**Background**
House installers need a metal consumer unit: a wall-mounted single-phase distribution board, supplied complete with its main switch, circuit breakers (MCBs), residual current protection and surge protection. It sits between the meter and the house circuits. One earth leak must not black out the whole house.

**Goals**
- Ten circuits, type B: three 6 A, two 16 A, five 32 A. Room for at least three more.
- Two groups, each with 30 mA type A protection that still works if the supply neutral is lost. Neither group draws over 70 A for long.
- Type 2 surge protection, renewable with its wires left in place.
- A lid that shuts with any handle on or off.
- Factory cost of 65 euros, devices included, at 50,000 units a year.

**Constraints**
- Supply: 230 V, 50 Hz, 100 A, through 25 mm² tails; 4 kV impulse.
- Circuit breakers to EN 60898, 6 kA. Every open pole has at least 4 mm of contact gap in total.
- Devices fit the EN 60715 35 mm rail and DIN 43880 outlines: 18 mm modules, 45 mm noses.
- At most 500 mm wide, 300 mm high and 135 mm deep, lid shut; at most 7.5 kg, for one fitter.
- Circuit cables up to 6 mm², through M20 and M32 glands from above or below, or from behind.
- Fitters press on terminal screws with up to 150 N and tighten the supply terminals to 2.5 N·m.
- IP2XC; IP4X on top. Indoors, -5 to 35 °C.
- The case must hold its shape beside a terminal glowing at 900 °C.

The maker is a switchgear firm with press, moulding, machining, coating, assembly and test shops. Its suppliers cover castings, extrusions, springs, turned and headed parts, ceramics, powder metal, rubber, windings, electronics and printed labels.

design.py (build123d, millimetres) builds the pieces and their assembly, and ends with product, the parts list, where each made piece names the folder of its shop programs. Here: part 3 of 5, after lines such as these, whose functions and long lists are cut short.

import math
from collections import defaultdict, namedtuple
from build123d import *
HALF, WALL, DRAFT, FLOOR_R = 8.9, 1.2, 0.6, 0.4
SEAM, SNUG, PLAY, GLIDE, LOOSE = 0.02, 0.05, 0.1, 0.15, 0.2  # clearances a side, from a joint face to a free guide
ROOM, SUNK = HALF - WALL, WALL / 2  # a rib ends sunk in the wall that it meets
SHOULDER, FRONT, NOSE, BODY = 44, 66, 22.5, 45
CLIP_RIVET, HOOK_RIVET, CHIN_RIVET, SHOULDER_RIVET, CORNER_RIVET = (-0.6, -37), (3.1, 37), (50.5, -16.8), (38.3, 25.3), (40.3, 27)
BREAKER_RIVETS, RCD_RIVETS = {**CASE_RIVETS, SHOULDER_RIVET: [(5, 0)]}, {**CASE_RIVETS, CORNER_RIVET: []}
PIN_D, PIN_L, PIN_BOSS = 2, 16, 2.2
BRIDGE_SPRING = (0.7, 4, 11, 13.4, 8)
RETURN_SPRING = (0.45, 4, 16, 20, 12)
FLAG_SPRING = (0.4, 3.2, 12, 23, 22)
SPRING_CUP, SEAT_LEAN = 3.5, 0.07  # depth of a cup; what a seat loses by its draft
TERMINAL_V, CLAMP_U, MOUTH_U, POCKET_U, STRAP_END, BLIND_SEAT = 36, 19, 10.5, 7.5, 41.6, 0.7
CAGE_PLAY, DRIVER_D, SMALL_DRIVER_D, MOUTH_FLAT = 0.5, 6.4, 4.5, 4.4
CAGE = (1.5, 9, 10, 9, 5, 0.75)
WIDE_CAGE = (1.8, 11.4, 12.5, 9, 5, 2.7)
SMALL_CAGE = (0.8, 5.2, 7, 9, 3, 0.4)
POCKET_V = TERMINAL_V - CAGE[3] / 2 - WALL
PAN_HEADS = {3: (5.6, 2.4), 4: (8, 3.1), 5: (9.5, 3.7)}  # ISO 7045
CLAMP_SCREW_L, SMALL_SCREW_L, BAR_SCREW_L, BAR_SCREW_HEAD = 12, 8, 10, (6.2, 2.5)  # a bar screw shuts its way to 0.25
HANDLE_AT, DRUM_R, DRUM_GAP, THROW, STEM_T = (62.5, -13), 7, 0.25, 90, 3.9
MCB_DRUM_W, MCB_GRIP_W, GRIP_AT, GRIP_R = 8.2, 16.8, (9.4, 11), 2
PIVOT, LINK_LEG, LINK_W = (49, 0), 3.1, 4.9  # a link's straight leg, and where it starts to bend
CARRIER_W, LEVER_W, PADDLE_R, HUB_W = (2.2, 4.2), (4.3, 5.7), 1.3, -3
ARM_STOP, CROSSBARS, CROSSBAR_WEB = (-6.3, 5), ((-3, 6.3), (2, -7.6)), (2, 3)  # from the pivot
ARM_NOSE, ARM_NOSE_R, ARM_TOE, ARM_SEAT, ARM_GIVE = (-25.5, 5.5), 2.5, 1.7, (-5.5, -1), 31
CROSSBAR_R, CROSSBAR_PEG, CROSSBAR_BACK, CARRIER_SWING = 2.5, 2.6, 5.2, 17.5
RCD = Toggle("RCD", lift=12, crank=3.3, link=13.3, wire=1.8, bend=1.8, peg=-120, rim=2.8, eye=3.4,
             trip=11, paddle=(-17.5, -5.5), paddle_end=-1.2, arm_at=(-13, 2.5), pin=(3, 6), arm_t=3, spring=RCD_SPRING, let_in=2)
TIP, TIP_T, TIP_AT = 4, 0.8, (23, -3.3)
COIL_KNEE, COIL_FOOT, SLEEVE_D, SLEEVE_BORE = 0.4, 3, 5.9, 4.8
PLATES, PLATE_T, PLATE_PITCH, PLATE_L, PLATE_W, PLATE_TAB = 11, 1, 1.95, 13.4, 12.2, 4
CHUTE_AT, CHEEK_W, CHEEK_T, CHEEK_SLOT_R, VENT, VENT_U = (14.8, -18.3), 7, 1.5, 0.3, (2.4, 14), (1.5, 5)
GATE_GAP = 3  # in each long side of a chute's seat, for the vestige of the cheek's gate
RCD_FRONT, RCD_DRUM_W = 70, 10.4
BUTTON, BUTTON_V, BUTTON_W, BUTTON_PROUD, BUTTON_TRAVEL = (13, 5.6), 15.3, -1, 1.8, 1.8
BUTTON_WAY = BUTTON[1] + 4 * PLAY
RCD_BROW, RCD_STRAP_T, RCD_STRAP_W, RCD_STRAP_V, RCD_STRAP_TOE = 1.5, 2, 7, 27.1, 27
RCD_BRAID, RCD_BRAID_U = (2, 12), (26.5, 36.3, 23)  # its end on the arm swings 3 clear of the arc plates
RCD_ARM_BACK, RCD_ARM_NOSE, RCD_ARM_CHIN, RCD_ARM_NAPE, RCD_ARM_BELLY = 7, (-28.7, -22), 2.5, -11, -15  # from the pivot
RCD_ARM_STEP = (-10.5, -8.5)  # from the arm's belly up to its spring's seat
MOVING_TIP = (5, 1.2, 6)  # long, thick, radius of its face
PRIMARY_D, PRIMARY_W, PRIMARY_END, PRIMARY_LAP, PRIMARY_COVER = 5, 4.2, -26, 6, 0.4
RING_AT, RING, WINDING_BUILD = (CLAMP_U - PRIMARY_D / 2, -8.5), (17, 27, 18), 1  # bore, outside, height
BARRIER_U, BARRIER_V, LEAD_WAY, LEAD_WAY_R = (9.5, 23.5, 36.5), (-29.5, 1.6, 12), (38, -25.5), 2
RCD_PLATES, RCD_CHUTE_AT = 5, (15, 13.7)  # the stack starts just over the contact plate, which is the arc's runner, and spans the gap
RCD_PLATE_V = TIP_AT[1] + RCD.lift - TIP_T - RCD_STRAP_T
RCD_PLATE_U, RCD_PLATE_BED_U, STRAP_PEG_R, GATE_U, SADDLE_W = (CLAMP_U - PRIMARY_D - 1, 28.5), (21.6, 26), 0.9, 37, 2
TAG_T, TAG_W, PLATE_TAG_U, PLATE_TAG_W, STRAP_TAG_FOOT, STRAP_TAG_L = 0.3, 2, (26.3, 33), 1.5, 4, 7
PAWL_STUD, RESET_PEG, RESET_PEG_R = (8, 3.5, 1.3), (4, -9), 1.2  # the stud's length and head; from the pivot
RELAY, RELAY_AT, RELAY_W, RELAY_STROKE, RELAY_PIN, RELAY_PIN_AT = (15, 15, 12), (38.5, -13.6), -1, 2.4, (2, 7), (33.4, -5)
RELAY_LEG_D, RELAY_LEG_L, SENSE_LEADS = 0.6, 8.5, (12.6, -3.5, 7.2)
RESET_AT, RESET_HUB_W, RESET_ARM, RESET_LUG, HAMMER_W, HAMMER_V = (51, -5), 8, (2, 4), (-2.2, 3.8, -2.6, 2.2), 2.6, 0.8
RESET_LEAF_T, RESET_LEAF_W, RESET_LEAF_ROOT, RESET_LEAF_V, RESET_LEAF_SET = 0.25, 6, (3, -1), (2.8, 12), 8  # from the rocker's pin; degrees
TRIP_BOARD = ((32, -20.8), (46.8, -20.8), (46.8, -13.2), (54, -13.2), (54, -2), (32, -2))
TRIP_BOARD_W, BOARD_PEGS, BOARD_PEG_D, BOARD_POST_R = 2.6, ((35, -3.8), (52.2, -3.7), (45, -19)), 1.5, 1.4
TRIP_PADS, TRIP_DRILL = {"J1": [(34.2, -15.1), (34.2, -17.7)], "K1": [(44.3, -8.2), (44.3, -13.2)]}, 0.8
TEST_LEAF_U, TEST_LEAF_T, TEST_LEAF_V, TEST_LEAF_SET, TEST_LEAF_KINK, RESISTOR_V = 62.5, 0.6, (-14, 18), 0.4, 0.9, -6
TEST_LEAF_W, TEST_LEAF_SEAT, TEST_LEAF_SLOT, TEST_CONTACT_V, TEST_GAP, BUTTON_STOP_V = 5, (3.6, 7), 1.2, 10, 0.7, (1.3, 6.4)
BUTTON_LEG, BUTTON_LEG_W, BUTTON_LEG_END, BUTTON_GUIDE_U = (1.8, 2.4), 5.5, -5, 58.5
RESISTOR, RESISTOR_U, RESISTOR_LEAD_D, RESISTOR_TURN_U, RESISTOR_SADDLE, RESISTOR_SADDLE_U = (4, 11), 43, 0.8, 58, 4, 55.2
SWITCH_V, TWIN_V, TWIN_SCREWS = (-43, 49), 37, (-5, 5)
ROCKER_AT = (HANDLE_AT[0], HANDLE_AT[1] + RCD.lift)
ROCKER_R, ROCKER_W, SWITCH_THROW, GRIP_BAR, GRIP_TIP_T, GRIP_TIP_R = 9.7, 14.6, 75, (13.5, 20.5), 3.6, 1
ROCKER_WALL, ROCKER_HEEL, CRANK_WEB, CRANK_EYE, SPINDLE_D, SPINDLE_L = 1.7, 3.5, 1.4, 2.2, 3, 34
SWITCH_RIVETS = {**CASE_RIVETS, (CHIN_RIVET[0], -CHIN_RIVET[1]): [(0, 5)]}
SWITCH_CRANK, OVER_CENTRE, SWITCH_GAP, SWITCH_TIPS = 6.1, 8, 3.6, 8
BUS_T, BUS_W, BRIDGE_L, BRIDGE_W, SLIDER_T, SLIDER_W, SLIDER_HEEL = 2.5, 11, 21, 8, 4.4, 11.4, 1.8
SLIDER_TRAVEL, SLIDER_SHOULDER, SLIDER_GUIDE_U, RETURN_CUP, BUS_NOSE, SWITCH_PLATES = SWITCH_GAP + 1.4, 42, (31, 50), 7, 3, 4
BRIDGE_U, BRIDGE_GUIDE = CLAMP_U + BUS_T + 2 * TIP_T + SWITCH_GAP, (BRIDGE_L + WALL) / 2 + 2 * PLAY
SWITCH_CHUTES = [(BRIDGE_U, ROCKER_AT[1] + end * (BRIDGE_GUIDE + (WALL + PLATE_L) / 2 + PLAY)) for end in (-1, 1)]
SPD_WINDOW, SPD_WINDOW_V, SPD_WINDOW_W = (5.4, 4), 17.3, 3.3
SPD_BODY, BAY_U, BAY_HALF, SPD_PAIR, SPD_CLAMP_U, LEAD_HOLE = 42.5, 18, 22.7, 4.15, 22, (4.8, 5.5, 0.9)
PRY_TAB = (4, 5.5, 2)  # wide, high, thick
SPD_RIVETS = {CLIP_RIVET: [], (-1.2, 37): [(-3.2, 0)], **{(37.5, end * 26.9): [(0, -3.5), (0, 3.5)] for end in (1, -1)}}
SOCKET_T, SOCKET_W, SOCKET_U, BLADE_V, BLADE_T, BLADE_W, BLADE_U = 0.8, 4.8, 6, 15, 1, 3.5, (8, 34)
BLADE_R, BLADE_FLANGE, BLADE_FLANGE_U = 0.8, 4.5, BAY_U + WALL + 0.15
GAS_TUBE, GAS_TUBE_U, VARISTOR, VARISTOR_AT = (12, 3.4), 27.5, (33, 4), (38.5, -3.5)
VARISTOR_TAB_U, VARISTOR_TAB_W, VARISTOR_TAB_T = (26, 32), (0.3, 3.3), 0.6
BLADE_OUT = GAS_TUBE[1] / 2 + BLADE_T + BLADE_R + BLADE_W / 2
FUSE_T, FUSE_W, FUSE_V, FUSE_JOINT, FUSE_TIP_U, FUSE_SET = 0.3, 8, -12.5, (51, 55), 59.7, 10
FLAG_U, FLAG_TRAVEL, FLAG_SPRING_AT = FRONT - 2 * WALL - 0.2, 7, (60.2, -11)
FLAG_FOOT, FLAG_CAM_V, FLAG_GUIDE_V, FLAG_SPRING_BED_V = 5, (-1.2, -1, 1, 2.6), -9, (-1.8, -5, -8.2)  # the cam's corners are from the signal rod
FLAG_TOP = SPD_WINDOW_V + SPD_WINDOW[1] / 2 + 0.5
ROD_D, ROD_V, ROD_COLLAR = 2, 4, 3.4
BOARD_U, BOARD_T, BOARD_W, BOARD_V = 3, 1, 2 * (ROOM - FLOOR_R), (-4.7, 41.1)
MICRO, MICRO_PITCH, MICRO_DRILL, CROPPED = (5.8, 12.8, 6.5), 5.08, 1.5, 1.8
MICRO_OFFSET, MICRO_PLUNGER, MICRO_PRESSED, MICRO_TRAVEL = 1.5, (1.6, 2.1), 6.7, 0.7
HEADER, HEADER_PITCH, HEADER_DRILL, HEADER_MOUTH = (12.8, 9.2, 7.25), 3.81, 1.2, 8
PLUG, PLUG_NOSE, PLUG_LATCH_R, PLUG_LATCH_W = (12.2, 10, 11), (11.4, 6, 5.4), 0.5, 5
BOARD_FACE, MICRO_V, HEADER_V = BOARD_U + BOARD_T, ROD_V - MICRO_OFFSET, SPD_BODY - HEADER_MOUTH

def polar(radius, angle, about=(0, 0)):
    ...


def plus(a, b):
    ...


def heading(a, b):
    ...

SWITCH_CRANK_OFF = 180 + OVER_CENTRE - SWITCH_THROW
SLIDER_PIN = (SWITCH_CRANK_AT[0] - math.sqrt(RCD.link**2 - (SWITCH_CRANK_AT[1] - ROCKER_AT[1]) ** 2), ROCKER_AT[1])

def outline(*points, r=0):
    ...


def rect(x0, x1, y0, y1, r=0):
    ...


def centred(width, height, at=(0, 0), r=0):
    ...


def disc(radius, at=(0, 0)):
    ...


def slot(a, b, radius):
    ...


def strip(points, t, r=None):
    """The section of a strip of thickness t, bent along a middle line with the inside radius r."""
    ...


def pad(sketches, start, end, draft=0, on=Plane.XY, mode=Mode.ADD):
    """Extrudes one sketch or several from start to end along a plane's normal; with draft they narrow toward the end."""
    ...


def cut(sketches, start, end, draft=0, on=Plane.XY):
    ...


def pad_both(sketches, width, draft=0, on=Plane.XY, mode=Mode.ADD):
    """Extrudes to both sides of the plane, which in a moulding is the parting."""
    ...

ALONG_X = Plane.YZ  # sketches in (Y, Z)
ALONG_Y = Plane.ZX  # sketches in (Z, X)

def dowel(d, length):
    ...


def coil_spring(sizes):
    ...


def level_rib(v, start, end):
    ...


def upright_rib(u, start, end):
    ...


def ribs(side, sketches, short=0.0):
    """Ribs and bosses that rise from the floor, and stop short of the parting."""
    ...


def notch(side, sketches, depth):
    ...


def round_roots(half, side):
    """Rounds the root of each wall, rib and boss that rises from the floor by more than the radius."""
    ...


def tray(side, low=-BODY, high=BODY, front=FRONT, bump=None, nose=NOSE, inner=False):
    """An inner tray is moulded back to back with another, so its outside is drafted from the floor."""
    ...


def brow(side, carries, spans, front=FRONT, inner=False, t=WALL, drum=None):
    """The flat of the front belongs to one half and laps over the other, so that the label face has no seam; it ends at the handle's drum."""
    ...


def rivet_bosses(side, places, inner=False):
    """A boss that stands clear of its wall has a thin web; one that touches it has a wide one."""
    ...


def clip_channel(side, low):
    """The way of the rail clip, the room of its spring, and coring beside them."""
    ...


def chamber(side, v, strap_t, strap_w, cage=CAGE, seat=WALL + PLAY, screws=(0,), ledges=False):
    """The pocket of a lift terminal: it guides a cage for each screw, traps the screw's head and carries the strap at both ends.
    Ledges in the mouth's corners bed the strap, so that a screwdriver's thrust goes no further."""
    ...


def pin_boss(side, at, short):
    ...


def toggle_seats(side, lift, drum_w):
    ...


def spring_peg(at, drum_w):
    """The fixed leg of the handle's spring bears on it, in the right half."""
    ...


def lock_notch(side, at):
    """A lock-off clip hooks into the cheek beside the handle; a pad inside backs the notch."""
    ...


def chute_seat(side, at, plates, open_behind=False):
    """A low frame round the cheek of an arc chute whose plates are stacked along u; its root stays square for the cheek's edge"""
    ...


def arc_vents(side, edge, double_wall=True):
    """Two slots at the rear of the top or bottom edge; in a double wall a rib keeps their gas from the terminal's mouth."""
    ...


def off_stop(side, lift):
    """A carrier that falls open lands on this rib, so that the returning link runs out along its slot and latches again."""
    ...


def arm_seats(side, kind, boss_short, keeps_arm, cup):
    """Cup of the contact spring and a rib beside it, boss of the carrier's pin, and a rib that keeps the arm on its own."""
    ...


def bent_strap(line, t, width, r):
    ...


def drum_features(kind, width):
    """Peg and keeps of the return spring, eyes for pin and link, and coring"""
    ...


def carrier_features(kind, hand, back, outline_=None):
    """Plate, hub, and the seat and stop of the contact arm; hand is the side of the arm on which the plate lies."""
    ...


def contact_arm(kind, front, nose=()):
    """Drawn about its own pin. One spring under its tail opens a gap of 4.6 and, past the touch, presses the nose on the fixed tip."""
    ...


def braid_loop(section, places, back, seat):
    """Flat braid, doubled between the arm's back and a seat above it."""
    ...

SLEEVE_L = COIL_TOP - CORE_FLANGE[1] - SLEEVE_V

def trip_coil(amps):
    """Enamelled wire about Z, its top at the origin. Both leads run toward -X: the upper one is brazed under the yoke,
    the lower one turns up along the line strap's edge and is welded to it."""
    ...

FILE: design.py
def make_coil_32():
    return trip_coil(32)


def make_coil_sleeve():
    with BuildPart() as sleeve:
        pad(disc(SLEEVE_D / 2) - disc(SLEEVE_BORE / 2), 0, SLEEVE_L)
    return sleeve.part


def make_arc_plate():
    """X across the pole, Y toward the contacts; the notch draws the arc in."""
    top = PLATE_L / 2
    with BuildPart() as plate:
        with BuildSketch(Plane.XY.offset(-PLATE_T / 2)) as blank:
            RectangleRounded(PLATE_W, PLATE_L, PLATE_T / 2)
            RectangleRounded(PLATE_W + 2 * CHEEK_T, PLATE_TAB, PLATE_T / 2)
            add(outline((-4, top + 1), (0, top - 8), (4, top + 1), r=0.6), mode=Mode.SUBTRACT)
            fillet(blank.vertices().group_by(Axis.Y)[-1].sort_by(lambda corner: abs(corner.X))[:2], PLATE_T / 2)
        extrude(amount=PLATE_T)
    return plate.part


def plate_places(plates):
    return [(k - (plates - 1) / 2) * PLATE_PITCH for k in range(plates)]


def cheek_length(plates):
    return (plates - 1) * PLATE_PITCH + PLATE_T + 2 * WALL


def chute_cheek(plates):
    with BuildPart() as cheek:
        pad(centred(cheek_length(plates), CHEEK_W), 0, CHEEK_T, DRAFT)
        cut([centred(PLATE_T + 0.04, PLATE_TAB + 2 * CHEEK_SLOT_R, (u, 0), r=CHEEK_SLOT_R) for u in plate_places(plates)], 0, CHEEK_T)
    return cheek.part


def make_chute_cheek():
    return chute_cheek(PLATES)


# ---------------------------------------------------------------- RCD
RCD_STRAP_U = CLAMP_U + RCD_STRAP_T / 2
RCD_LINE_STRAP = [(RCD_STRAP_U, STRAP_END), (RCD_STRAP_U, RCD_STRAP_V), (RCD_STRAP_TOE, RCD_STRAP_V)], RCD_STRAP_T, RCD_STRAP_W, 1.6
TEST_LEAF_ROOT = (TEST_LEAF_U - TEST_LEAF_T / 2, TEST_LEAF_V[0])
TEST_LEAF = [plus(TEST_LEAF_ROOT, point) for point in ((0, 0), (0, 1.2), (-TEST_LEAF_KINK, 3), (0, 4.8),
                                                       (TEST_LEAF_SET, TEST_LEAF_V[1] - TEST_LEAF_V[0]))], TEST_LEAF_T, TEST_LEAF_W, 2 * TEST_LEAF_T
RESET_LEAF_U = PIVOT[0] + RESET_PEG[0] - RESET_PEG_R - RESET_LEAF_T / 2 - RESET_AT[0]
RESET_LEAF = [RESET_LEAF_ROOT, *((RESET_LEAF_U, v) for v in RESET_LEAF_V)], RESET_LEAF_T, RESET_LEAF_W, 6 * RESET_LEAF_T
TAG_U = CLAMP_U + RCD_STRAP_T + TAG_T / 2
STRAP_TAG = [(TAG_U, LEAD_WAY[1] + STRAP_TAG_FOOT), (TAG_U, LEAD_WAY[1]), (TAG_U + STRAP_TAG_L, LEAD_WAY[1])], TAG_T, TAG_W, TAG_T


def relay_seats(side, shell):
    """The relay lies in a notched cross of ribs, under a rib of the frame; a boss in each takes the rocker's pin"""
    (long, high, wide), (u, v) = RELAY, RELAY_AT
    if shell:
        ribs(side, centred(long + 3 * WALL, WALL, (u, v + high / 4)) + centred(WALL, high + 3 * WALL, RELAY_AT), RESET_ARM[1] / 2 - RELAY_W + 2 * GLIDE)
        notch(side, centred(long + LOOSE, high + LOOSE, RELAY_AT), wide / 2 - RELAY_W)
    else:
        ribs(side, centred(WALL, high - 2 * WALL, RELAY_AT), wide / 2 + RELAY_W + SNUG)
    pin_boss(side, RESET_AT, RESET_HUB_W / 2 + side * RELAY_W + PLAY)


def board_seats(side, shell):
    """The trip board lies on three pegged studs of the frame, under posts of the shell"""
    back = TRIP_BOARD_W - HALF
    pad([disc(BOARD_POST_R, at) for at in BOARD_PEGS], side * ROOM, back + BOARD_T if shell else back, DRAFT)
    if not shell:
        pad([disc(BOARD_PEG_D / 2 - SNUG, at) for at in BOARD_PEGS], back, back + BOARD_T - PLAY, DRAFT)


def test_seats(side):
    """Stops and guide of the test button, slot and end stop of its leaf, a saddle for the resistor's lead and a rib behind the test contact"""
    bottom, (root, tip) = TEST_LEAF_U + BUTTON_FLANGE - WALL - BUTTON_TRAVEL, TEST_LEAF_V
    ribs(side, [*[rect(bottom - WALL, bottom, *(BUTTON_V + end * v for v in BUTTON_STOP_V)) for end in (-1, 1)],
                centred(*TEST_LEAF_SEAT, (TEST_LEAF_U - TEST_LEAF_SLOT / 2, root - WALL + TEST_LEAF_SEAT[1] / 2)),
                level_rib(tip + GLIDE + WALL / 2, TEST_LEAF_U - BUTTON_TRAVEL - WALL, TEST_LEAF_U + SUNK),
                centred(WALL, RESISTOR_SADDLE, (RESISTOR_SADDLE_U, RESISTOR_V)),
                upright_rib(RESISTOR_TURN_U - (RESISTOR_LEAD_D + WALL) / 2, TEST_CONTACT_V - 2 * RESISTOR_SADDLE, TEST_CONTACT_V)])
    ribs(side, centred(2 * WALL, BUTTON_LEG[1], (BUTTON_GUIDE_U, BUTTON_V)), BUTTON_LEG_W + BUTTON_LEG[0] / 2 + side * BUTTON_W - SNUG)
    cut(rect(TEST_LEAF_U - TEST_LEAF_SLOT, TEST_LEAF_U, root - SNUG, 0), 0, side * (TEST_LEAF_W / 2 + SNUG))
    cut(disc(RESISTOR_LEAD_D / 2 + SNUG, (RESISTOR_V, 0)), RESISTOR_SADDLE_U - WALL, RESISTOR_SADDLE_U + WALL, on=ALONG_X)


def rcd_contact_seats(side):
    """A peg under the line strap, and the arc chute's frame"""
    u, v = CHEEK_W / 2 + PLAY, cheek_length(RCD_PLATES) / 2 + PLAY
    ribs(side, disc(STRAP_PEG_R, (RCD_PLATE_BED_U[0], RCD_STRAP_V - RCD_STRAP_T / 2 - STRAP_PEG_R)))
    frame = rect(-u - WALL, CHEEK_T + PLAY - u, -v - WALL, v + WALL) - rect(-u, u, -v, v) + rect(u, u + WALL, 2 - v, v)
    ribs(side, Pos(RCD_CHUTE_AT) * (frame - centred(2 * CHEEK_W, GATE_GAP)), PLATE_W / 2 + LOOSE)


def sensor_seats(side):
    """Saddle of the ring, a stop that takes a cable's thrust on the load strap, and the ribbed bed and the stop of the contact plate"""
    saddle = RING[2] / 2 + WINDING_BUILD + LOOSE
    ribs(side, centred(2 * WALL, 2 * (saddle + WALL - LOOSE), RING_AT), SADDLE_W)
    ribs(side, level_rib(PRIMARY_END + PRIMARY_LAP + (WALL + PLAY) / 2, CLAMP_U - PRIMARY_D, CLAMP_U + 2 * RCD_STRAP_T))
    bed = rect(*RCD_PLATE_BED_U, RCD_PLATE_V - WALL, RCD_PLATE_V + SNUG)
    pad(bed + upright_rib(TIP_AT[0] + SUNK, BARRIER_V[1] + 1, RCD_PLATE_V - SUNK), side * ROOM, -side * RCD_STRAP_W / 2, DRAFT)
    ribs(side, upright_rib(TIP_AT[0], RCD_PLATE_V - SUNK, RCD_PLATE_V + RCD_STRAP_T), RCD_STRAP_W / 2 + PLAY)
    cut(disc(RING[1] / 2 + WINDING_BUILD + 2 * SEAM, (-side * HALF, RING_AT[0])), RING_AT[1] - saddle, RING_AT[1] + saddle, on=ALONG_Y)


def terminal_gate(side, shell):
    """The lower live terminal slides on through a gate in the frame, which a tongue of the shell shuts"""
    deep = CAGE[1] / 2 + CAGE[0] + PLAY
    if shell:
        pad(rect(CLAMP_U + RCD_STRAP_T + LOOSE, GATE_U, -BODY, WALL - BODY), 0, -side * deep, DRAFT)
    else:
        notch(side, rect(MOUTH_U - PLAY, GATE_U + PLAY, -BODY - 1, -TERMINAL_V - CAGE[3] / 2 - PLAY), deep + PLAY)


def rcd_half(pole, side):
    """A half of the neutral pole (-1, right, with toggle and relay) or of the live pole (1, left, with trip board and test button)."""
    shell, front = side == pole, RCD_FRONT if pole > 0 else FRONT
    with BuildPart() as half:
        tray(side, front=front, bump=ROCKER_AT if pole < 0 else None, inner=not shell)
        if pole < 0:
            toggle_seats(side, RCD.lift, RCD_DRUM_W)
            relay_seats(side, shell)
            if not shell:
                off_stop(side, RCD.lift)
        else:
            test_seats(side)
            board_seats(side, shell)
        arm_seats(side, RCD, PLAY - HUB_W if shell else (LEVER_W[1] if pole < 0 else CROSSBAR_BACK) + PLAY, shell, True)
        arc_vents(side, BODY)
        if shell:
            sensor_seats(side)
        for end in (-1, 1):
            chamber(side, end * TERMINAL_V, RCD_STRAP_T, RCD_STRAP_W)
        if pole > 0:
            terminal_gate(side, shell)
        ribs(side, rect(CORNER_RIVET[0], SHOULDER - SUNK, CORNER_RIVET[1], POCKET_V))
        rivet_bosses(side, RCD_RIVETS, not shell)
        clip_channel(side, -BODY)
        round_roots(half, side)
        rcd_contact_seats(side)
        if pole < 0:
            brow(side, not shell, [(-NOSE, NOSE)], front, not shell, RCD_BROW, ROCKER_AT)
            if shell:
                lock_notch(side, ROCKER_AT)
                spring_peg(ROCKER_AT, RCD_DRUM_W)
        else:
            brow(side, not shell, [(-NOSE, BUTTON_V - BUTTON_WAY / 2), (BUTTON_V + BUTTON_WAY / 2, NOSE)], front, not shell, RCD_BROW)
            notch(side, centred(4 * RCD_BROW, BUTTON_WAY, (front, BUTTON_V)), BUTTON[0] / 2 + side * BUTTON_W + GLIDE)
    return half.part


def make_rcd_right_shell():
    return rcd_half(-1, -1)


def make_rcd_left_shell():
    return rcd_half(1, 1)


def barrier_outline(grown=0.0):
    (rear, stem, front), (low, chin, high) = BARRIER_U, BARRIER_V
    return outline((rear - grown, low - grown), (stem + grown, low - grown), (stem + grown, chin - grown),
                   (front + grown, chin - grown), (front + grown, high + grown), (rear - grown, high + grown), r=FLOOR_R)


def make_rcd_barrier():
    """It passes through the ring between the primaries, and shuts the frame's window from a rebate, with a lap of 3: live to neutral is over 7."""
    with BuildPart() as barrier:
        pad(barrier_outline(), 0, -WALL, DRAFT)
    return barrier.part


def make_rcd_frame():
    """The inner halves of both poles, back to back, with a window that passes over the welded sensor."""
    pivot, round_ring, covered = plus(PIVOT, (0, RCD.lift)), 2 * (WINDING_BUILD + LOOSE), PRIMARY_D / 2 + PRIMARY_COVER + LOOSE
    swept = [[polar(math.hypot(*bar), heading((0, 0), bar) + turn, pivot) for turn in (0, CARRIER_SWING)] for bar in CROSSBARS]
    with BuildSketch() as sensor:  # ring, primaries, contact plates with their tag, and load straps
        add(centred(RING[1] + round_ring, RING[2] + round_ring, RING_AT))
        add(rect(RING_AT[0] - covered, RING_AT[0] + covered, PRIMARY_END - LOOSE, RCD_PLATE_V))
        add(rect(RCD_PLATE_U[0] - LOOSE, PLATE_TAG_U[1] + LOOSE, RCD_PLATE_V - TAG_T - LOOSE, TIP_AT[1] + RCD.lift + LOOSE))
        add(rect(CLAMP_U - LOOSE, CLAMP_U + RCD_STRAP_T + LOOSE, -STRAP_END - 1, RING_AT[1]))
    with BuildPart() as frame:
        for pole in (-1, 1):
            add(Pos(0, 0, pole * HALF) * rcd_half(pole, -pole))
        pad_both(sensor.sketch, 2 * HALF, -DRAFT, mode=Mode.SUBTRACT)
        cut(barrier_outline(LOOSE), 0, -HALF, -DRAFT)
        ways = [*[slot(*ends, CROSSBAR_R + 2 * GLIDE) for ends in swept], disc(LEAD_WAY_R, LEAD_WAY), slot(*TRIP_PADS["K1"], WALL)]
        pad_both(ways, 2 * WALL, -DRAFT, mode=Mode.SUBTRACT)  # for the crossbars, the test lead and the relay's legs
    return frame.part


def make_rcd_handle():
    near, far = (polar(r, -THROW / 2) for r in GRIP_AT)
    with BuildPart() as handle:
        pad_both([disc(DRUM_R), slot(near, far, GRIP_R)], RCD_DRUM_W, DRAFT)
        pad_both(slot((0, 0), near, STEM_T / 2), MCB_DRUM_W, DRAFT)
        drum_features(RCD, RCD_DRUM_W)
    return handle.part


def make_rcd_arm():
    """Its tip is pressed home with 12 N, in the live pole with 11; the 4.7 kA that the supply fuse lets through push it back with 10."""
    nose, throat = RCD_ARM_NOSE
    belly = [(RCD_ARM_BELLY, ARM_SEAT[1]), (RCD_ARM_STEP[0], ARM_SEAT[1]), (RCD_ARM_STEP[1], ARM_SEAT[1] + RCD.let_in)]
    return contact_arm(RCD, [(RCD_ARM_NAPE, RCD_ARM_BACK), (nose, RCD_ARM_BACK), (nose, RCD_ARM_CHIN), (throat, RCD_ARM_CHIN), *belly])


def make_moving_tip():
    """Its back lies on Y = 0; the crowned face rolls on the fixed tip."""
    length, t, radius = MOVING_TIP
    with BuildPart() as tip:
        pad_both(disc(radius, (0, radius - t)) & rect(-length / 2, length / 2, -2 * t, 0), RCD.arm_t)
    return tip.part

def make_crossbar_carrier():
    """The live pole's carrier. The neutral pole's drives it by two pegged bars astride the pivot; the case's bosses keep the two together.
    A full web from the bars to the arm's pin keeps it from twisting away the contact's overtravel."""
    end, corners = CARRIER_W[1] - 2 * HALF, (CROSSBARS[0], RCD.arm_at, CROSSBARS[1], CROSSBAR_WEB)
    web = outline(*corners) + [slot(a, b, RCD.rim) for a, b in zip(corners, corners[1:] + corners[:1])]
    with BuildPart() as carrier:
        carrier_features(RCD, -1, CROSSBAR_BACK, web)
        for at in CROSSBARS:
            pad(disc(CROSSBAR_R, at), -CROSSBAR_BACK, end, DRAFT)
            pad(disc(CROSSBAR_PEG / 2 - SNUG, at), end, CARRIER_W[0] - 2 * HALF)
            cut(disc(CROSSBAR_R - WALL, at), -CARRIER_W[0], end + 2, DRAFT)
        chamfer(carrier.edges().group_by(Axis.Z)[0], LOOSE)
    return carrier.part


def make_rcd_chute_cheek():
    return chute_cheek(RCD_PLATES)


def make_rcd_line_strap():
    return bent_strap(*RCD_LINE_STRAP)


def make_rcd_braid():
    return braid_loop(RCD_BRAID, RCD_BRAID_U, RCD_ARM_BACK + RCD.lift, RCD_STRAP_V - RCD_STRAP_T / 2)


def make_rcd_contact_plate():
    """X from the RCD's middle toward its pole, Y along u. Turned over, it serves the other pole."""
    (rear, front), rod, near, far = RCD_PLATE_U, PRIMARY_W - PRIMARY_D / 2, HALF - RCD_STRAP_W / 2, HALF + RCD_STRAP_W / 2
    with BuildPart() as plate:
        pad_both(outline((rod, rear), (HALF - 1, rear), (far, CLAMP_U), (far, front),
                         (near, front), (near, RCD_PLATE_BED_U[1] - 1), (rod, CLAMP_U + 1), r=1), RCD_STRAP_T)
    return plate.part


def make_rcd_load_strap():
    """X from the RCD's middle toward its pole, Y up. Turned over, it serves the other pole."""
    rod, near, far = PRIMARY_W - PRIMARY_D / 2, HALF - RCD_STRAP_W / 2, HALF + RCD_STRAP_W / 2
    with BuildPart() as strap:
        pad_both(outline((rod, PRIMARY_END), (near, PRIMARY_END), (near, -STRAP_END), (far, -STRAP_END),
                         (far, PRIMARY_END + PRIMARY_LAP), (rod, PRIMARY_END + PRIMARY_LAP), r=1), RCD_STRAP_T)
    return strap.part


def make_plate_tag():
    """Like the strap's tag it is welded on at the bench. It passes 1 W from a soldering iron, so that the heavy copper and its seats stay cold."""
    with BuildPart() as tag:
        pad_both(rect(*PLATE_TAG_U, RCD_PLATE_V - TAG_T, RCD_PLATE_V), TAG_W)
    return tag.part


def make_strap_tag():
    return bent_strap(*STRAP_TAG)


def make_primary():
    """Enamelled and glass-covered wire, stripped for its two welds. The cover is left off"""
    with BuildPart() as rod:
        pad(disc(PRIMARY_D / 2), 0, RCD_PLATE_V - PRIMARY_END)
    return rod.part


def make_ring_core():
    with BuildPart() as core:
        pad_both(disc(RING[1] / 2) - disc(RING[0] / 2), RING[2])
    return core.part


def make_sense_winding():
    """1200 turns on 72 mm2 of flat-loop ribbon, permeability 120,000. They alone power the trip, from about 25 mA of leakage."""
    with BuildPart() as winding:
        with BuildSketch(Plane.XZ):
            section = (RING[0] / 2, RING[1] / 2, -RING[2] / 2, RING[2] / 2)
            add(rect(*[size + way * WINDING_BUILD for size, way in zip(section, (-1, 1, -1, 1))], r=WINDING_BUILD))
        revolve(axis=Axis.Z)
        add(make_ring_core(), mode=Mode.SUBTRACT)
        cut(disc(0.5, polar(sum(RING[:2]) / 4, 200)), 0, RING[2] / 2 + WINDING_BUILD)  # the gap between first and last turn
    return winding.part


def make_trip_board():
    """It has no supply and no tie to the mains, so it works with the neutral lost. The sense winding charges two capacitors, whose 1.4 microjoules are
    switched into the relay: after 0.2 s at 30 mA, and 23 ms at 150 mA. Two zener diodes clamp the winding in a short circuit to earth."""
    with BuildPart() as board:
        pad(outline(*TRIP_BOARD), 0, BOARD_T)
        cut([disc(TRIP_DRILL / 2, at) for pads in TRIP_PADS.values() for at in pads] + [disc(BOARD_PEG_D / 2, at) for at in BOARD_PEGS], 0, BOARD_T)
    return board.part


def make_trip_relay():
    """A sealed unit. Its magnet holds a sprung armature until 0.5 microjoules in the coil weaken it; the pin then comes out with 1.8 N falling to 1.4.
    2.2 N push it home again. Its legs are soldered in the trip board."""
    (long, high, wide), (d, length), (u, top) = RELAY, RELAY_PIN, RELAY_PIN_AT
    with BuildPart() as relay:
        pad_both(centred(long, high, RELAY_AT, SUNK), wide)
        cut(disc(d / 2 + SNUG, (0, u)), top - length, top, on=ALONG_Y)
        pad([disc(RELAY_LEG_D / 2, at) for at in TRIP_PADS["K1"]], wide / 2, wide / 2 + RELAY_LEG_L)
    return relay.part


def make_relay_pin():
    d, length = RELAY_PIN
    with BuildPart() as pin:
        pad(disc(d / 2), -length, 0)
        fillet(pin.edges().sort_by(Axis.Z)[-1], d / 5)
    return pin.part


def make_reset_leaf():
    """With the pins' play taken up the opening carrier bends it by 0.45 with 8 N, which seats the relay's pin with 3.5 N.
    The closed carrier's peg stands clear of it until the latch has let go."""
    return bent_strap(*RESET_LEAF)


def make_reset_rocker():
    """Drawn about its pin, and moulded round its leaf. Its hammer lies on the relay's pin, and frees the latch within 1.5 of that pin's stroke."""
    (t, wide), (u, foot) = RESET_ARM, (RELAY_PIN_AT[0] - RESET_AT[0], RELAY_PIN_AT[1] - RESET_AT[1])
    heel, leaf = (u, foot + HAMMER_W / 2), make_reset_leaf()
    hammer = disc(HAMMER_W / 2, heel) + rect(u - HAMMER_W / 2, u + HAMMER_W / 2, heel[1], HAMMER_V - RESET_AT[1])
    with BuildPart() as rocker:
        pad_both(slot((0, 0), heel, t / 2) + hammer, wide, DRAFT)
        pad_both(rect(*RESET_LUG, r=SUNK), RESET_HUB_W, DRAFT)
        pad_both(disc(PIN_D / 2 + PLAY), RESET_HUB_W, mode=Mode.SUBTRACT)
        add(leaf, mode=Mode.SUBTRACT)
    return rocker.part


BUTTON_FLANGE, BUTTON_FACE = RCD_FRONT - RCD_BROW - PLAY - TEST_LEAF_U, RCD_FRONT + BUTTON_PROUD - TEST_LEAF_U


def make_test_button():
    """Drawn along Z, which points to the front; X across the pole. Its plunger ends at Z = 0; two long legs keep it from rocking."""
    back, roof = BUTTON_FLANGE - WALL, BUTTON_FACE - RCD_BROW
    with BuildPart() as button:
        pad(centred(*BUTTON, r=0.5), BUTTON_FLANGE, BUTTON_FACE, 1)
        pad(centred(BUTTON[0], BUTTON[1] + 2), BUTTON_FLANGE, back, 1)
        cut(centred(BUTTON[0] - 2 * WALL, BUTTON[1] - 2 * WALL, r=SUNK), back, roof, 1)
        fillet(button.edges().filter_by_position(Axis.Z, roof - SNUG, roof + SNUG), FLOOR_R)
        pad(centred(WALL, BUTTON[1] - WALL), roof, back, DRAFT)
        pad(centred(WALL, 2 * WALL), roof, 0, DRAFT)
        pad([centred(*BUTTON_LEG, (side * BUTTON_LEG_W, 0)) for side in (-1, 1)], roof, BUTTON_LEG_END, DRAFT)
    return button.part


def make_test_leaf():
    """Wedged in its slot by a kink; the button bends it onto the resistor's lead."""
    return bent_strap(*TEST_LEAF)


def make_test_resistor():
    """Its rear lead is soldered across the end of the live contact plate's tag; the tip of the front one is the test contact.
    It passes 70 mA round the core, and as it lies behind the main contacts, the trip cuts it off."""
    (d, length), tip = RESISTOR, (TEST_LEAF_U - TEST_LEAF_T - TEST_GAP, TEST_CONTACT_V)
    u, v = PLATE_TAG_U[1] - RESISTOR_LEAD_D, RCD_PLATE_V - TAG_T - RESISTOR_LEAD_D / 2
    rear_lead = [(u, v, PLATE_TAG_W + TAG_W), (u, v), (u, RESISTOR_V)]
    with BuildPart() as resistor:
        with BuildLine():
            FilletPolyline(*rear_lead, (RESISTOR_TURN_U, RESISTOR_V), (RESISTOR_TURN_U, TEST_CONTACT_V), tip, radius=1)
        with BuildSketch(Plane((*tip, 0), z_dir=(1, 0, 0))):
            Circle(RESISTOR_LEAD_D / 2)
        sweep()
        pad(disc(d / 2, (RESISTOR_V, 0)), RESISTOR_U - length / 2, RESISTOR_U + length / 2, on=ALONG_X)
    return resistor.part


# ---------------------------------------------------------------- Main switch
SLIDER_REAR, SLIDER_FRONT, SLIDER_NECK = BRIDGE_U - SLIDER_HEEL, SLIDER_PIN[0] + CRANK_EYE, WALL
SLIDER_SEAT = BRIDGE_U + BUS_T + BRIDGE_SPRING[2]
RETURN_SEAT = SLIDER_REAR - RETURN_SPRING[2]
HANDLE_CRANK = polar(SWITCH_CRANK, SWITCH_CRANK_OFF + SWITCH_THROW / 2)
SWITCH_LINK_W, ROCKER_WAY = SLIDER_NECK + RCD.bend, ROCKER_R + DRUM_GAP


def switch_half(side, inner=False):
    v, guide = ROCKER_AT[1], (SLIDER_T + WALL) / 2 + PLAY
    cup = (RETURN_SEAT - 1, RETURN_SEAT + RETURN_CUP)
    with BuildPart() as half:
        tray(side, *SWITCH_V, inner=inner)
        # A shell has a T of ribs that keeps the link in its eyes
        if not inner:
            keep = ROCKER_AT[0] - ROCKER_R
            ribs(side, level_rib(v, SLIDER_SHOULDER + 2 * WALL, keep) + upright_rib(keep, v - guide, v + guide), SWITCH_LINK_W + RCD.wire / 2 + PLAY)
        # Guides of slider and return spring
        ribs(side, [level_rib(v + end * guide, *span) for end in (-1, 1)
                    for span in (SLIDER_GUIDE_U, cup)] + [rect(RETURN_SEAT - WALL, RETURN_SEAT + SEAT_LEAN, v - guide, v + guide)])
        ribs(side, level_rib(v, SLIDER_REAR - SLIDER_TRAVEL, SLIDER_SHOULDER), SLIDER_W / 2 + 0.15)
        ribs(side, level_rib(v, cup[0] + SUNK, cup[1]), RETURN_SPRING[1] / 2 + 0.15)
        # At each break: bed and end stop of the fixed bar, a guide for the bridge's corner, and the arc's vents
        for end, edge in zip((-1, 1), SWITCH_V):
            ribs(side, [level_rib(v + end * SWITCH_TIPS, SUNK, CLAMP_U),
                        level_rib(v + end * (SWITCH_TIPS - BUS_NOSE - (WALL + PLAY) / 2), CLAMP_U - 2, CLAMP_U + BUS_T)])
            ribs(side, level_rib(v + end * BRIDGE_GUIDE, CLAMP_U + BUS_T + PLAY, SLIDER_GUIDE_U[0]), TIP / 2 + 0.3)
            arc_vents(side, edge, False)
        chamber(side, -TERMINAL_V, BUS_T, BUS_W, WIDE_CAGE, BLIND_SEAT)
        chamber(side, TWIN_V, BUS_T, BUS_W, WIDE_CAGE, BLIND_SEAT, TWIN_SCREWS)
        rivet_bosses(side, SWITCH_RIVETS, inner)
        clip_channel(side, SWITCH_V[0])
        round_roots(half, side)
        for chute in SWITCH_CHUTES:
            chute_seat(side, chute, SWITCH_PLATES)
        notch(side, centred(4 * WALL, 2 * ROCKER_WAY, (FRONT, v)), ROCKER_W / 2 + PLAY)
        # Bearing of the spindle
        ribs(side, disc(SPINDLE_D / 2 + WALL, ROCKER_AT), ROCKER_W / 2)
        cut(disc(SPINDLE_D / 2 + SEAM, ROCKER_AT), 0, side * (HALF if inner else (SPINDLE_L + PLAY) / 2 - HALF))
    return half.part


def make_switch_chute_cheek():
    return chute_cheek(SWITCH_PLATES)


def make_switch_case():
    return switch_half(-1)


def make_switch_frame():
    """The inner halves of both poles, back to back; its middle wall parts live from neutral."""
    with BuildPart() as frame:
        for pole in (-1, 1):
            add(Pos(0, 0, pole * HALF) * switch_half(-pole, True))
    return frame.part


def make_switch_cover():
    return switch_half(1)


def teardrop(inset=0.0):
    """The main handle from the side, its grip along X. Off and on, a flank lies on an edge of the case's opening."""
    reach = FRONT - ROCKER_AT[0]
    edge = polar(math.hypot(reach, ROCKER_WAY), heading((0, 0), (reach, ROCKER_WAY - PLAY)) - SWITCH_THROW / 2)
    slope = (edge[1] - GRIP_TIP_T / 2) / (GRIP_BAR[1] - edge[0])
    root, tip = GRIP_TIP_T / 2 + slope * GRIP_BAR[1] - inset * math.hypot(1, slope), GRIP_BAR[1] - inset
    with BuildSketch() as side_view:
        add(outline((0, -root), (tip, slope * tip - root), (tip, root - slope * tip), (0, root)))
        fillet(side_view.vertices().group_by(Axis.X)[-1], FLOOR_R if inset else GRIP_TIP_R)
        Circle(ROCKER_R - inset)
    return side_view.sketch


def make_switch_handle():
    """One moulding for both poles: two drums astride the frame, cored from behind, each with a web that ends in its crank."""
    (root, tip), t, poles = GRIP_BAR, ROCKER_WALL, (-HALF, HALF)
    x, y = HANDLE_CRANK
    pockets = [rect(t - ROCKER_R, ROCKER_R - t, w + side * CRANK_WEB / 2, w + side * (ROCKER_W / 2 - t), FLOOR_R) for w in poles for side in (-1, 1)]
    with BuildPart() as coring:
        pad(pockets, -ROCKER_HEEL, tip, DRAFT, on=ALONG_X)
        pad(centred(2 * ROCKER_R, 2 * HALF - ROCKER_W), root, tip, DRAFT, on=ALONG_X)
        pad_both(teardrop(t) + rect(-ROCKER_R, 0, -ROCKER_R, ROCKER_R), 4 * HALF, mode=Mode.INTERSECT)
    with BuildPart() as cranks:
        pad([centred(2 * ROCKER_R, CRANK_WEB, (0, w)) for w in poles], -ROCKER_HEEL, -ROCKER_R, DRAFT, on=ALONG_X)
        eye = outline((0, y - 2 * CRANK_EYE), (0, y + 2 * CRANK_EYE), (x - CRANK_EYE, y + t), (x - CRANK_EYE, y - t), r=t)
        pad_both(eye - disc(RCD.wire / 2 + SNUG, HANDLE_CRANK), 4 * HALF, mode=Mode.INTERSECT)
    with BuildPart() as handle:
        pad([centred(2 * ROCKER_WAY, ROCKER_W, (0, w)) for w in poles], root, -ROCKER_HEEL, DRAFT, on=ALONG_X)
        pad(centred(2 * ROCKER_WAY, 4 * HALF), root, tip, 2 * DRAFT, on=ALONG_X)
        pad_both(teardrop(), 4 * HALF, mode=Mode.INTERSECT)
        add(coring.part, mode=Mode.SUBTRACT)
        add(cranks.part)
        pad_both(disc(SPINDLE_D / 2 + PLAY), 4 * HALF, mode=Mode.SUBTRACT)
    return handle.part


def make_handle_spindle():
    return dowel(SPINDLE_D, SPINDLE_L)


def make_slider():
    """X along u, Y across the pole; the bridge and its spring lie in the window."""
    half, neck, pin = SLIDER_W / 2, SLIDER_NECK, SLIDER_PIN[0]
    window = rect(BRIDGE_U, SLIDER_SEAT - 3, -BRIDGE_W / 2 - PLAY, BRIDGE_W / 2 + PLAY) + rect(BRIDGE_U, SLIDER_SEAT, -2.15, 2.15)
    with BuildPart() as slider:
        edge = [(SLIDER_REAR, half), (SLIDER_SHOULDER, half), (SLIDER_SHOULDER + 1, neck), (SLIDER_FRONT, neck)]
        pad_both(outline(*edge, *((u, -w) for u, w in edge[::-1])), SLIDER_T, DRAFT)
        pad_both(window, SLIDER_T, -DRAFT, mode=Mode.SUBTRACT)
        pad_both(disc(RCD.wire / 2 + SNUG, (0, pin)), SLIDER_W, on=ALONG_Y, mode=Mode.SUBTRACT)
    return slider.part


def flat_bar(length, width):
    with BuildPart() as bar:
        pad(centred(width, length, r=BUS_T / 2), 0, BUS_T)
    return bar.part


SUPPLY_BAR_V = (ROCKER_AT[1] + SWITCH_TIPS - BUS_NOSE, TWIN_V + TWIN_SCREWS[1] + WIDE_CAGE[3] / 2 + 1.1)
OUTPUT_BAR_V = (-STRAP_END, ROCKER_AT[1] - SWITCH_TIPS + BUS_NOSE)


def make_contact_bridge():
    return flat_bar(BRIDGE_L, BRIDGE_W)


def make_supply_bar():
    return flat_bar(SUPPLY_BAR_V[1] - SUPPLY_BAR_V[0], BUS_W)


def make_output_bar():
    return flat_bar(OUTPUT_BAR_V[1] - OUTPUT_BAR_V[0], BUS_W)


# ---------------------------------------------------------------- Surge protector
# An insulating screen parts the signal circuit from the sockets: it runs over the microswitch, along the board and over the header
SCREEN_U, SCREEN_V = (BOARD_FACE + PLAY, BOARD_FACE + HEADER[2] + PLAY), (MICRO_V + MICRO[1] / 2 + 0.5, TERMINAL_V - SMALL_CAGE[3] / 2 - 0.3)
SMALL_HEAD_U = SPD_CLAMP_U + SOCKET_T + SMALL_SCREW_L + PAN_HEADS[3][1]
JAW_V, JAW_U = BLADE_V + (BLADE_T + SOCKET_T) / 2, BAY_U - 3.5
SOCKET_JAW = [(JAW_U, 27), (JAW_U, JAW_V), (SOCKET_U, JAW_V), (SOCKET_U, JAW_V - 4), (JAW_U - 2, JAW_V - 1.4), (JAW_U + 0.5, JAW_V - 2.9)]
LOWER_SOCKET, UPPER_SOCKET = (([(u + SOCKET_T / 2, STRAP_END), (u + SOCKET_T / 2, SOCKET_JAW[0][1]), *SOCKET_JAW], SOCKET_T, SOCKET_W, SOCKET_T)
                              for u in (CLAMP_U, SPD_CLAMP_U))
FUSE_ROOT, FUSE_ASIDE = -BLADE_V - (BLADE_T + FUSE_T) / 2, (BLADE_W - FUSE_W) / 2
DISCONNECTOR = [(BLADE_U[1] - 8, FUSE_ROOT), (BLADE_U[1] + 2, FUSE_ROOT), (BLADE_U[1] + 6, FUSE_V - FUSE_T / 2),
                (FUSE_TIP_U, FUSE_V - FUSE_T / 2)], FUSE_T, FUSE_W, 2 * FUSE_T


def driver_hole(side):
    return disc(SMALL_DRIVER_D / 2, (TERMINAL_V, side * SPD_PAIR))


def lead_hole(side):
    """It ends on the strap's face, clear of the signal plug; its corners bed the strap's tip."""
    wide, deep, r = LEAD_HOLE
    return centred(wide, deep, (side * SPD_PAIR, SPD_CLAMP_U - deep / 2), r)


def spd_half(side):
    (rear, floor), (low, inner), head = SCREEN_U, SCREEN_V, SMALL_HEAD_U
    bay, top, end = BAY_U - SUNK, SPD_BODY - SUNK, BOARD_V[0] - PLAY
    screen = outline((bay, low), (bay, low + WALL), (rear + WALL, low + WALL), (rear + WALL, inner - WALL),
                     (floor + WALL, inner - WALL), (floor + WALL, top), (floor, top), (floor, inner), (rear, inner), (rear, low))
    beds = [level_rib(v, SUNK, BOARD_U) for v in (MICRO_V - MICRO_PITCH / 2, MICRO_V + MICRO_PITCH / 2, BLADE_V, HEADER_V + 3.2)]
    with BuildPart() as half:
        tray(side, -SPD_BODY, SPD_BODY, BAY_U, nose=BAY_HALF)
        chamber(side, -TERMINAL_V, SOCKET_T, SOCKET_W, CAGE, BLIND_SEAT)
        # Room of the signal board, with the way in for the rod and out for the plug
        ribs(side, [screen, rect(SUNK, bay, end - WALL, end), *beds])
        ribs(side, rect(rear, rear + WALL, end - SUNK, end + 3), MICRO[0] / 2 + 0.3)
        notch(side, rect(BOARD_FACE - PLAY, floor, top - 1, SPD_BODY + 1), HEADER[0] / 2 + PLAY)
        cut(disc(ROD_D / 2 + 0.4, (ROD_V, 0)), BAY_U - 2, BAY_U + 1, on=ALONG_X)
        # Neutral and earth lie side by side above, parted by a barrier
        ribs(side, [rect(floor + SUNK, SHOULDER - SUNK, inner - WALL, inner), rect(head + PLAY, head + WALL, inner - SUNK, top),
                    rect(rear + SUNK, JAW_U - 2, BLADE_V + 1.35, BLADE_V + 2.5)], WALL / 2 + SNUG)
        ribs(side, rect(SUNK, JAW_U - 2, -BLADE_V - 1.35, -BLADE_V - 2.5))
        notch(side, rect(SPD_CLAMP_U - SEAT_LEAN, SPD_CLAMP_U + SOCKET_T + LOOSE, inner - 2, STRAP_END + PLAY), SPD_PAIR + SOCKET_W / 2 + PLAY)
        notch(side, centred(4, BLADE_T + 0.5, (BAY_U, BLADE_V)), BLADE_OUT + BLADE_W / 2 + LOOSE)
        notch(side, centred(4, BLADE_T + 0.5, (BAY_U, -BLADE_V)), BLADE_W / 2 + LOOSE)
        notch(side, rect(SHOULDER - PRY_TAB[2] - 1, SHOULDER + 1, NOSE, NOSE + PRY_TAB[1] + 0.8), PRY_TAB[0] / 2 + LOOSE)
        cut(driver_hole(side), head, SHOULDER + 1, on=ALONG_X)
        cut(lead_hole(side), SPD_BODY - 2, SPD_BODY + 1, on=ALONG_Y)
        rivet_bosses(side, SPD_RIVETS)
        clip_channel(side, -SPD_BODY)
        round_roots(half, side)
    return half.part


def make_spd_base():
    return spd_half(-1)


def make_spd_base_cover():
    return spd_half(1)


def make_spd_barrier():
    gap, lap = WALL + LOOSE, SCREEN_V[1] - WALL / 2
    rear, floor, low, inner, top = SCREEN_U[0] + gap, SCREEN_U[1] + gap, SCREEN_V[0] + gap, SCREEN_V[1] - gap, SPD_BODY - gap
    front = [(BAY_U - gap, low), (BAY_U - gap, BAY_HALF + gap), (28, BAY_HALF + gap), (28, lap), (SHOULDER - gap, lap), (SHOULDER - gap, top)]
    with BuildPart() as barrier:
        pad_both(outline(*front, (floor, top), (floor, inner), (rear, inner), (rear, low), r=0.3), WALL)
    return barrier.part


def spd_socket(sizes):
    """A terminal strap that ends in a clip; the free jaw is drawn 0.25 into the blade."""
    return bent_strap(*sizes)


def status_windows():
    return [centred(*SPD_WINDOW[::-1], (SPD_WINDOW_V, end * SPD_WINDOW_W)) for end in (-1, 1)]


def cartridge_half(side):
    rear, wall, drop = BAY_U + SNUG, FRONT - SUNK, FUSE_V - FLAG_TRAVEL
    (u, v), r = FLAG_SPRING_AT, FLAG_SPRING[1] / 2 + GLIDE
    seat = v + FLAG_SPRING[2]
    with BuildPart() as half:
        pad(rect(rear, FRONT, -NOSE, NOSE), 0, side * HALF, DRAFT)
        notch(side, rect(rear + WALL, FRONT - WALL, WALL - NOSE, NOSE - WALL), ROOM)
        pad(rect(SHOULDER - PRY_TAB[2], SHOULDER, NOSE - SUNK, NOSE + PRY_TAB[1]), 0, side * PRY_TAB[0] / 2, DRAFT)  # a screwdriver levers it out here
        # Guides and stops of the flag, its spring and the signal rod
        ribs(side, [rect(u + r, FLAG_U - PLAY, FLAG_GUIDE_V, NOSE - SUNK),
                    rect(u - r - SUNK, u + r + SUNK, seat - SEAT_LEAN, seat + WALL), rect(u - r - WALL, u - r, FLAG_GUIDE_V, ROD_V + 2.5),
                    rect(FLAG_U - SUNK, wall, FLAG_TOP, NOSE - SUNK), rect(FLAG_U - SUNK, wall, SUNK - NOSE, drop)])
        ribs(side, [level_rib(bed, u - r - SUNK, u + r + SUNK) for bed in FLAG_SPRING_BED_V], r)
        notch(side, rect(u + r - LOOSE, FLAG_U, ROD_V - FLAG_TRAVEL - 1.5, ROD_V + 3), ROD_D / 2 + 0.3)
        cut(disc(ROD_D / 2 + PLAY, (ROD_V, 0)), BAY_U - 1, u, on=ALONG_X)
        # Slots and stops for the blades
        notch(side, centred(4, BLADE_T + LOOSE, (BAY_U, BLADE_V)), BLADE_OUT + BLADE_W / 2 + SNUG)
        notch(side, centred(4, BLADE_T + 0.1, (BAY_U, -BLADE_V)), BLADE_W / 2 + SNUG)
        ribs(side, [centred(WALL, 3, (BLADE_U[1] + SUNK + SNUG, BLADE_V + 0.5)),
                    centred(WALL, 2.4, (BLADE_U[1] + SUNK + SNUG, 0.9 - BLADE_V))][: 1 if side > 0 else 2])
        round_roots(half, side)
        brow(side, side < 0, [(-NOSE, NOSE)])
        if side < 0:
            cut(status_windows(), FRONT - 2, FRONT + 1, on=ALONG_X)
    return half.part


def make_cartridge_case():
    return cartridge_half(-1)


def make_cartridge_cover():
    return cartridge_half(1)


def make_spd_blade():
    """Lies along X; the gas tube is soldered between the side flanges of two of them."""
    t, flange = BLADE_T, -BLADE_W / 2 - BLADE_R - BLADE_T / 2
    with BuildPart() as blade:
        pad_both(rect(-BLADE_W / 2, BLADE_W / 2, *BLADE_U), t, on=ALONG_Y)
        fillet(blade.edges().filter_by(Axis.Y).group_by(Axis.X)[0], t)
        pad(strip([(0, 0), (0, flange), (BLADE_FLANGE, flange)], t, BLADE_R), BLADE_FLANGE_U, BLADE_U[1], on=ALONG_X)
    return blade.part


def make_gas_tube():
    with BuildPart() as tube:
        pad_both(disc(GAS_TUBE[0] / 2), GAS_TUBE[1])
        chamfer(tube.edges().filter_by(GeomType.CIRCLE), 0.3)
    return tube.part


def make_varistor():
    (size, thick), face = VARISTOR, ROOM - PLAY - VARISTOR[1]
    with BuildPart() as varistor:
        pad(centred(size, size, VARISTOR_AT, 3), face, face + thick)
        pad(rect(*VARISTOR_TAB_U, VARISTOR_AT[1], BLADE_V - BLADE_T / 2), *(face + w for w in VARISTOR_TAB_W))
        pad(rect(*FUSE_JOINT, FUSE_V, FUSE_V + VARISTOR_TAB_T), FUSE_ASIDE - FUSE_W / 2, face)
    return varistor.part


def make_disconnector():
    """Low-melting solder holds it on the varistor's tab against the flag's spring, which then parts them by 4."""
    return bent_strap(*DISCONNECTOR)


def make_status_flag():
    """Stands on the disconnector. When that lets go it drops clear of the windows, and its cam frees the signal rod."""
    u, v = FLAG_SPRING_AT
    cam = outline(*[(FLAG_U - lift, ROD_V + along) for lift, along in zip((0, MICRO_TRAVEL, MICRO_TRAVEL, 0), FLAG_CAM_V)])
    with BuildPart() as flag:
        pad(rect(FUSE_V, FLAG_TOP, FLOOR_R - ROOM, ROOM - FLOOR_R), FLAG_U + WALL, FLAG_U, on=ALONG_X)
        pad(rect(FUSE_V, v, -FLAG_FOOT / 2, FLAG_FOOT / 2), FLAG_U, u - FLAG_FOOT / 2, DRAFT, on=ALONG_X)
        pad_both(cam, ROD_D)
    return flag.part


def make_flag_spring():
    return coil_spring(FLAG_SPRING)


ROD_U, ROD_COLLAR_U = (BOARD_FACE + MICRO_PRESSED, FLAG_U - MICRO_TRAVEL), BAY_U + WALL + 0.08


def make_signal_rod():
    """Lies along X between the flag's cam and the microswitch; its collar keeps it in the cartridge."""
    with BuildPart() as rod:
        pad(disc(ROD_D / 2), *ROD_U, on=ALONG_X)
        fillet(rod.edges().filter_by(GeomType.CIRCLE), 0.5)
        pad(disc(ROD_COLLAR / 2), ROD_COLLAR_U, ROD_COLLAR_U + WALL, on=ALONG_X)
    return rod.part


def micro_pins():
    return [(0, k * MICRO_PITCH) for k in (1, 0, -1)]  # common, normally open, normally closed


def header_pins():
    return [(k * HEADER_PITCH, 0) for k in (1, 0, -1)]


def make_signal_board():
    with BuildPart() as board:
        pad(rect(-BOARD_W / 2, BOARD_W / 2, *BOARD_V), 0, BOARD_T)
        cut([disc(MICRO_DRILL / 2, plus(at, (0, MICRO_V))) for at in micro_pins()], 0, BOARD_T)
        cut([disc(HEADER_DRILL / 2, plus(at, (0, HEADER_V))) for at in header_pins()], 0, BOARD_T)
    return board.part


def make_microswitch():
    """Stands on the board, Z = 0; its pins are cropped after soldering."""
    with BuildPart() as switch:
        pad(centred(*MICRO[:2]), 0, MICRO[2])
        chamfer(switch.edges().filter_by(Axis.X), 0.4)
        pad_both([disc(1, (side * 3.25, 1.5)) for side in (-1, 1)], MICRO[0], on=ALONG_X, mode=Mode.SUBTRACT)
        cut(disc(MICRO_PLUNGER[0] / 2 + 0.05, (0, MICRO_OFFSET)), MICRO_PRESSED - MICRO_PLUNGER[1], MICRO[2])
        pad([centred(1.2, 0.5, at) for at in micro_pins()], 0, -CROPPED)
    return switch.part


def make_microswitch_plunger():
    d, length = MICRO_PLUNGER
    with BuildPart() as plunger:
        pad(disc(d / 2), -length, 0)
        fillet(plunger.edges().sort_by(Axis.Z)[-1], d / 5)
    return plunger.part


def plug_latch():
    """The bead on the plug's nose that clicks into the header's roof, in (Y, Z)."""
    return disc(PLUG_LATCH_R, (HEADER_MOUTH - PLUG_NOSE[1] / 3, (HEADER[2] + PLUG_NOSE[2]) / 2))
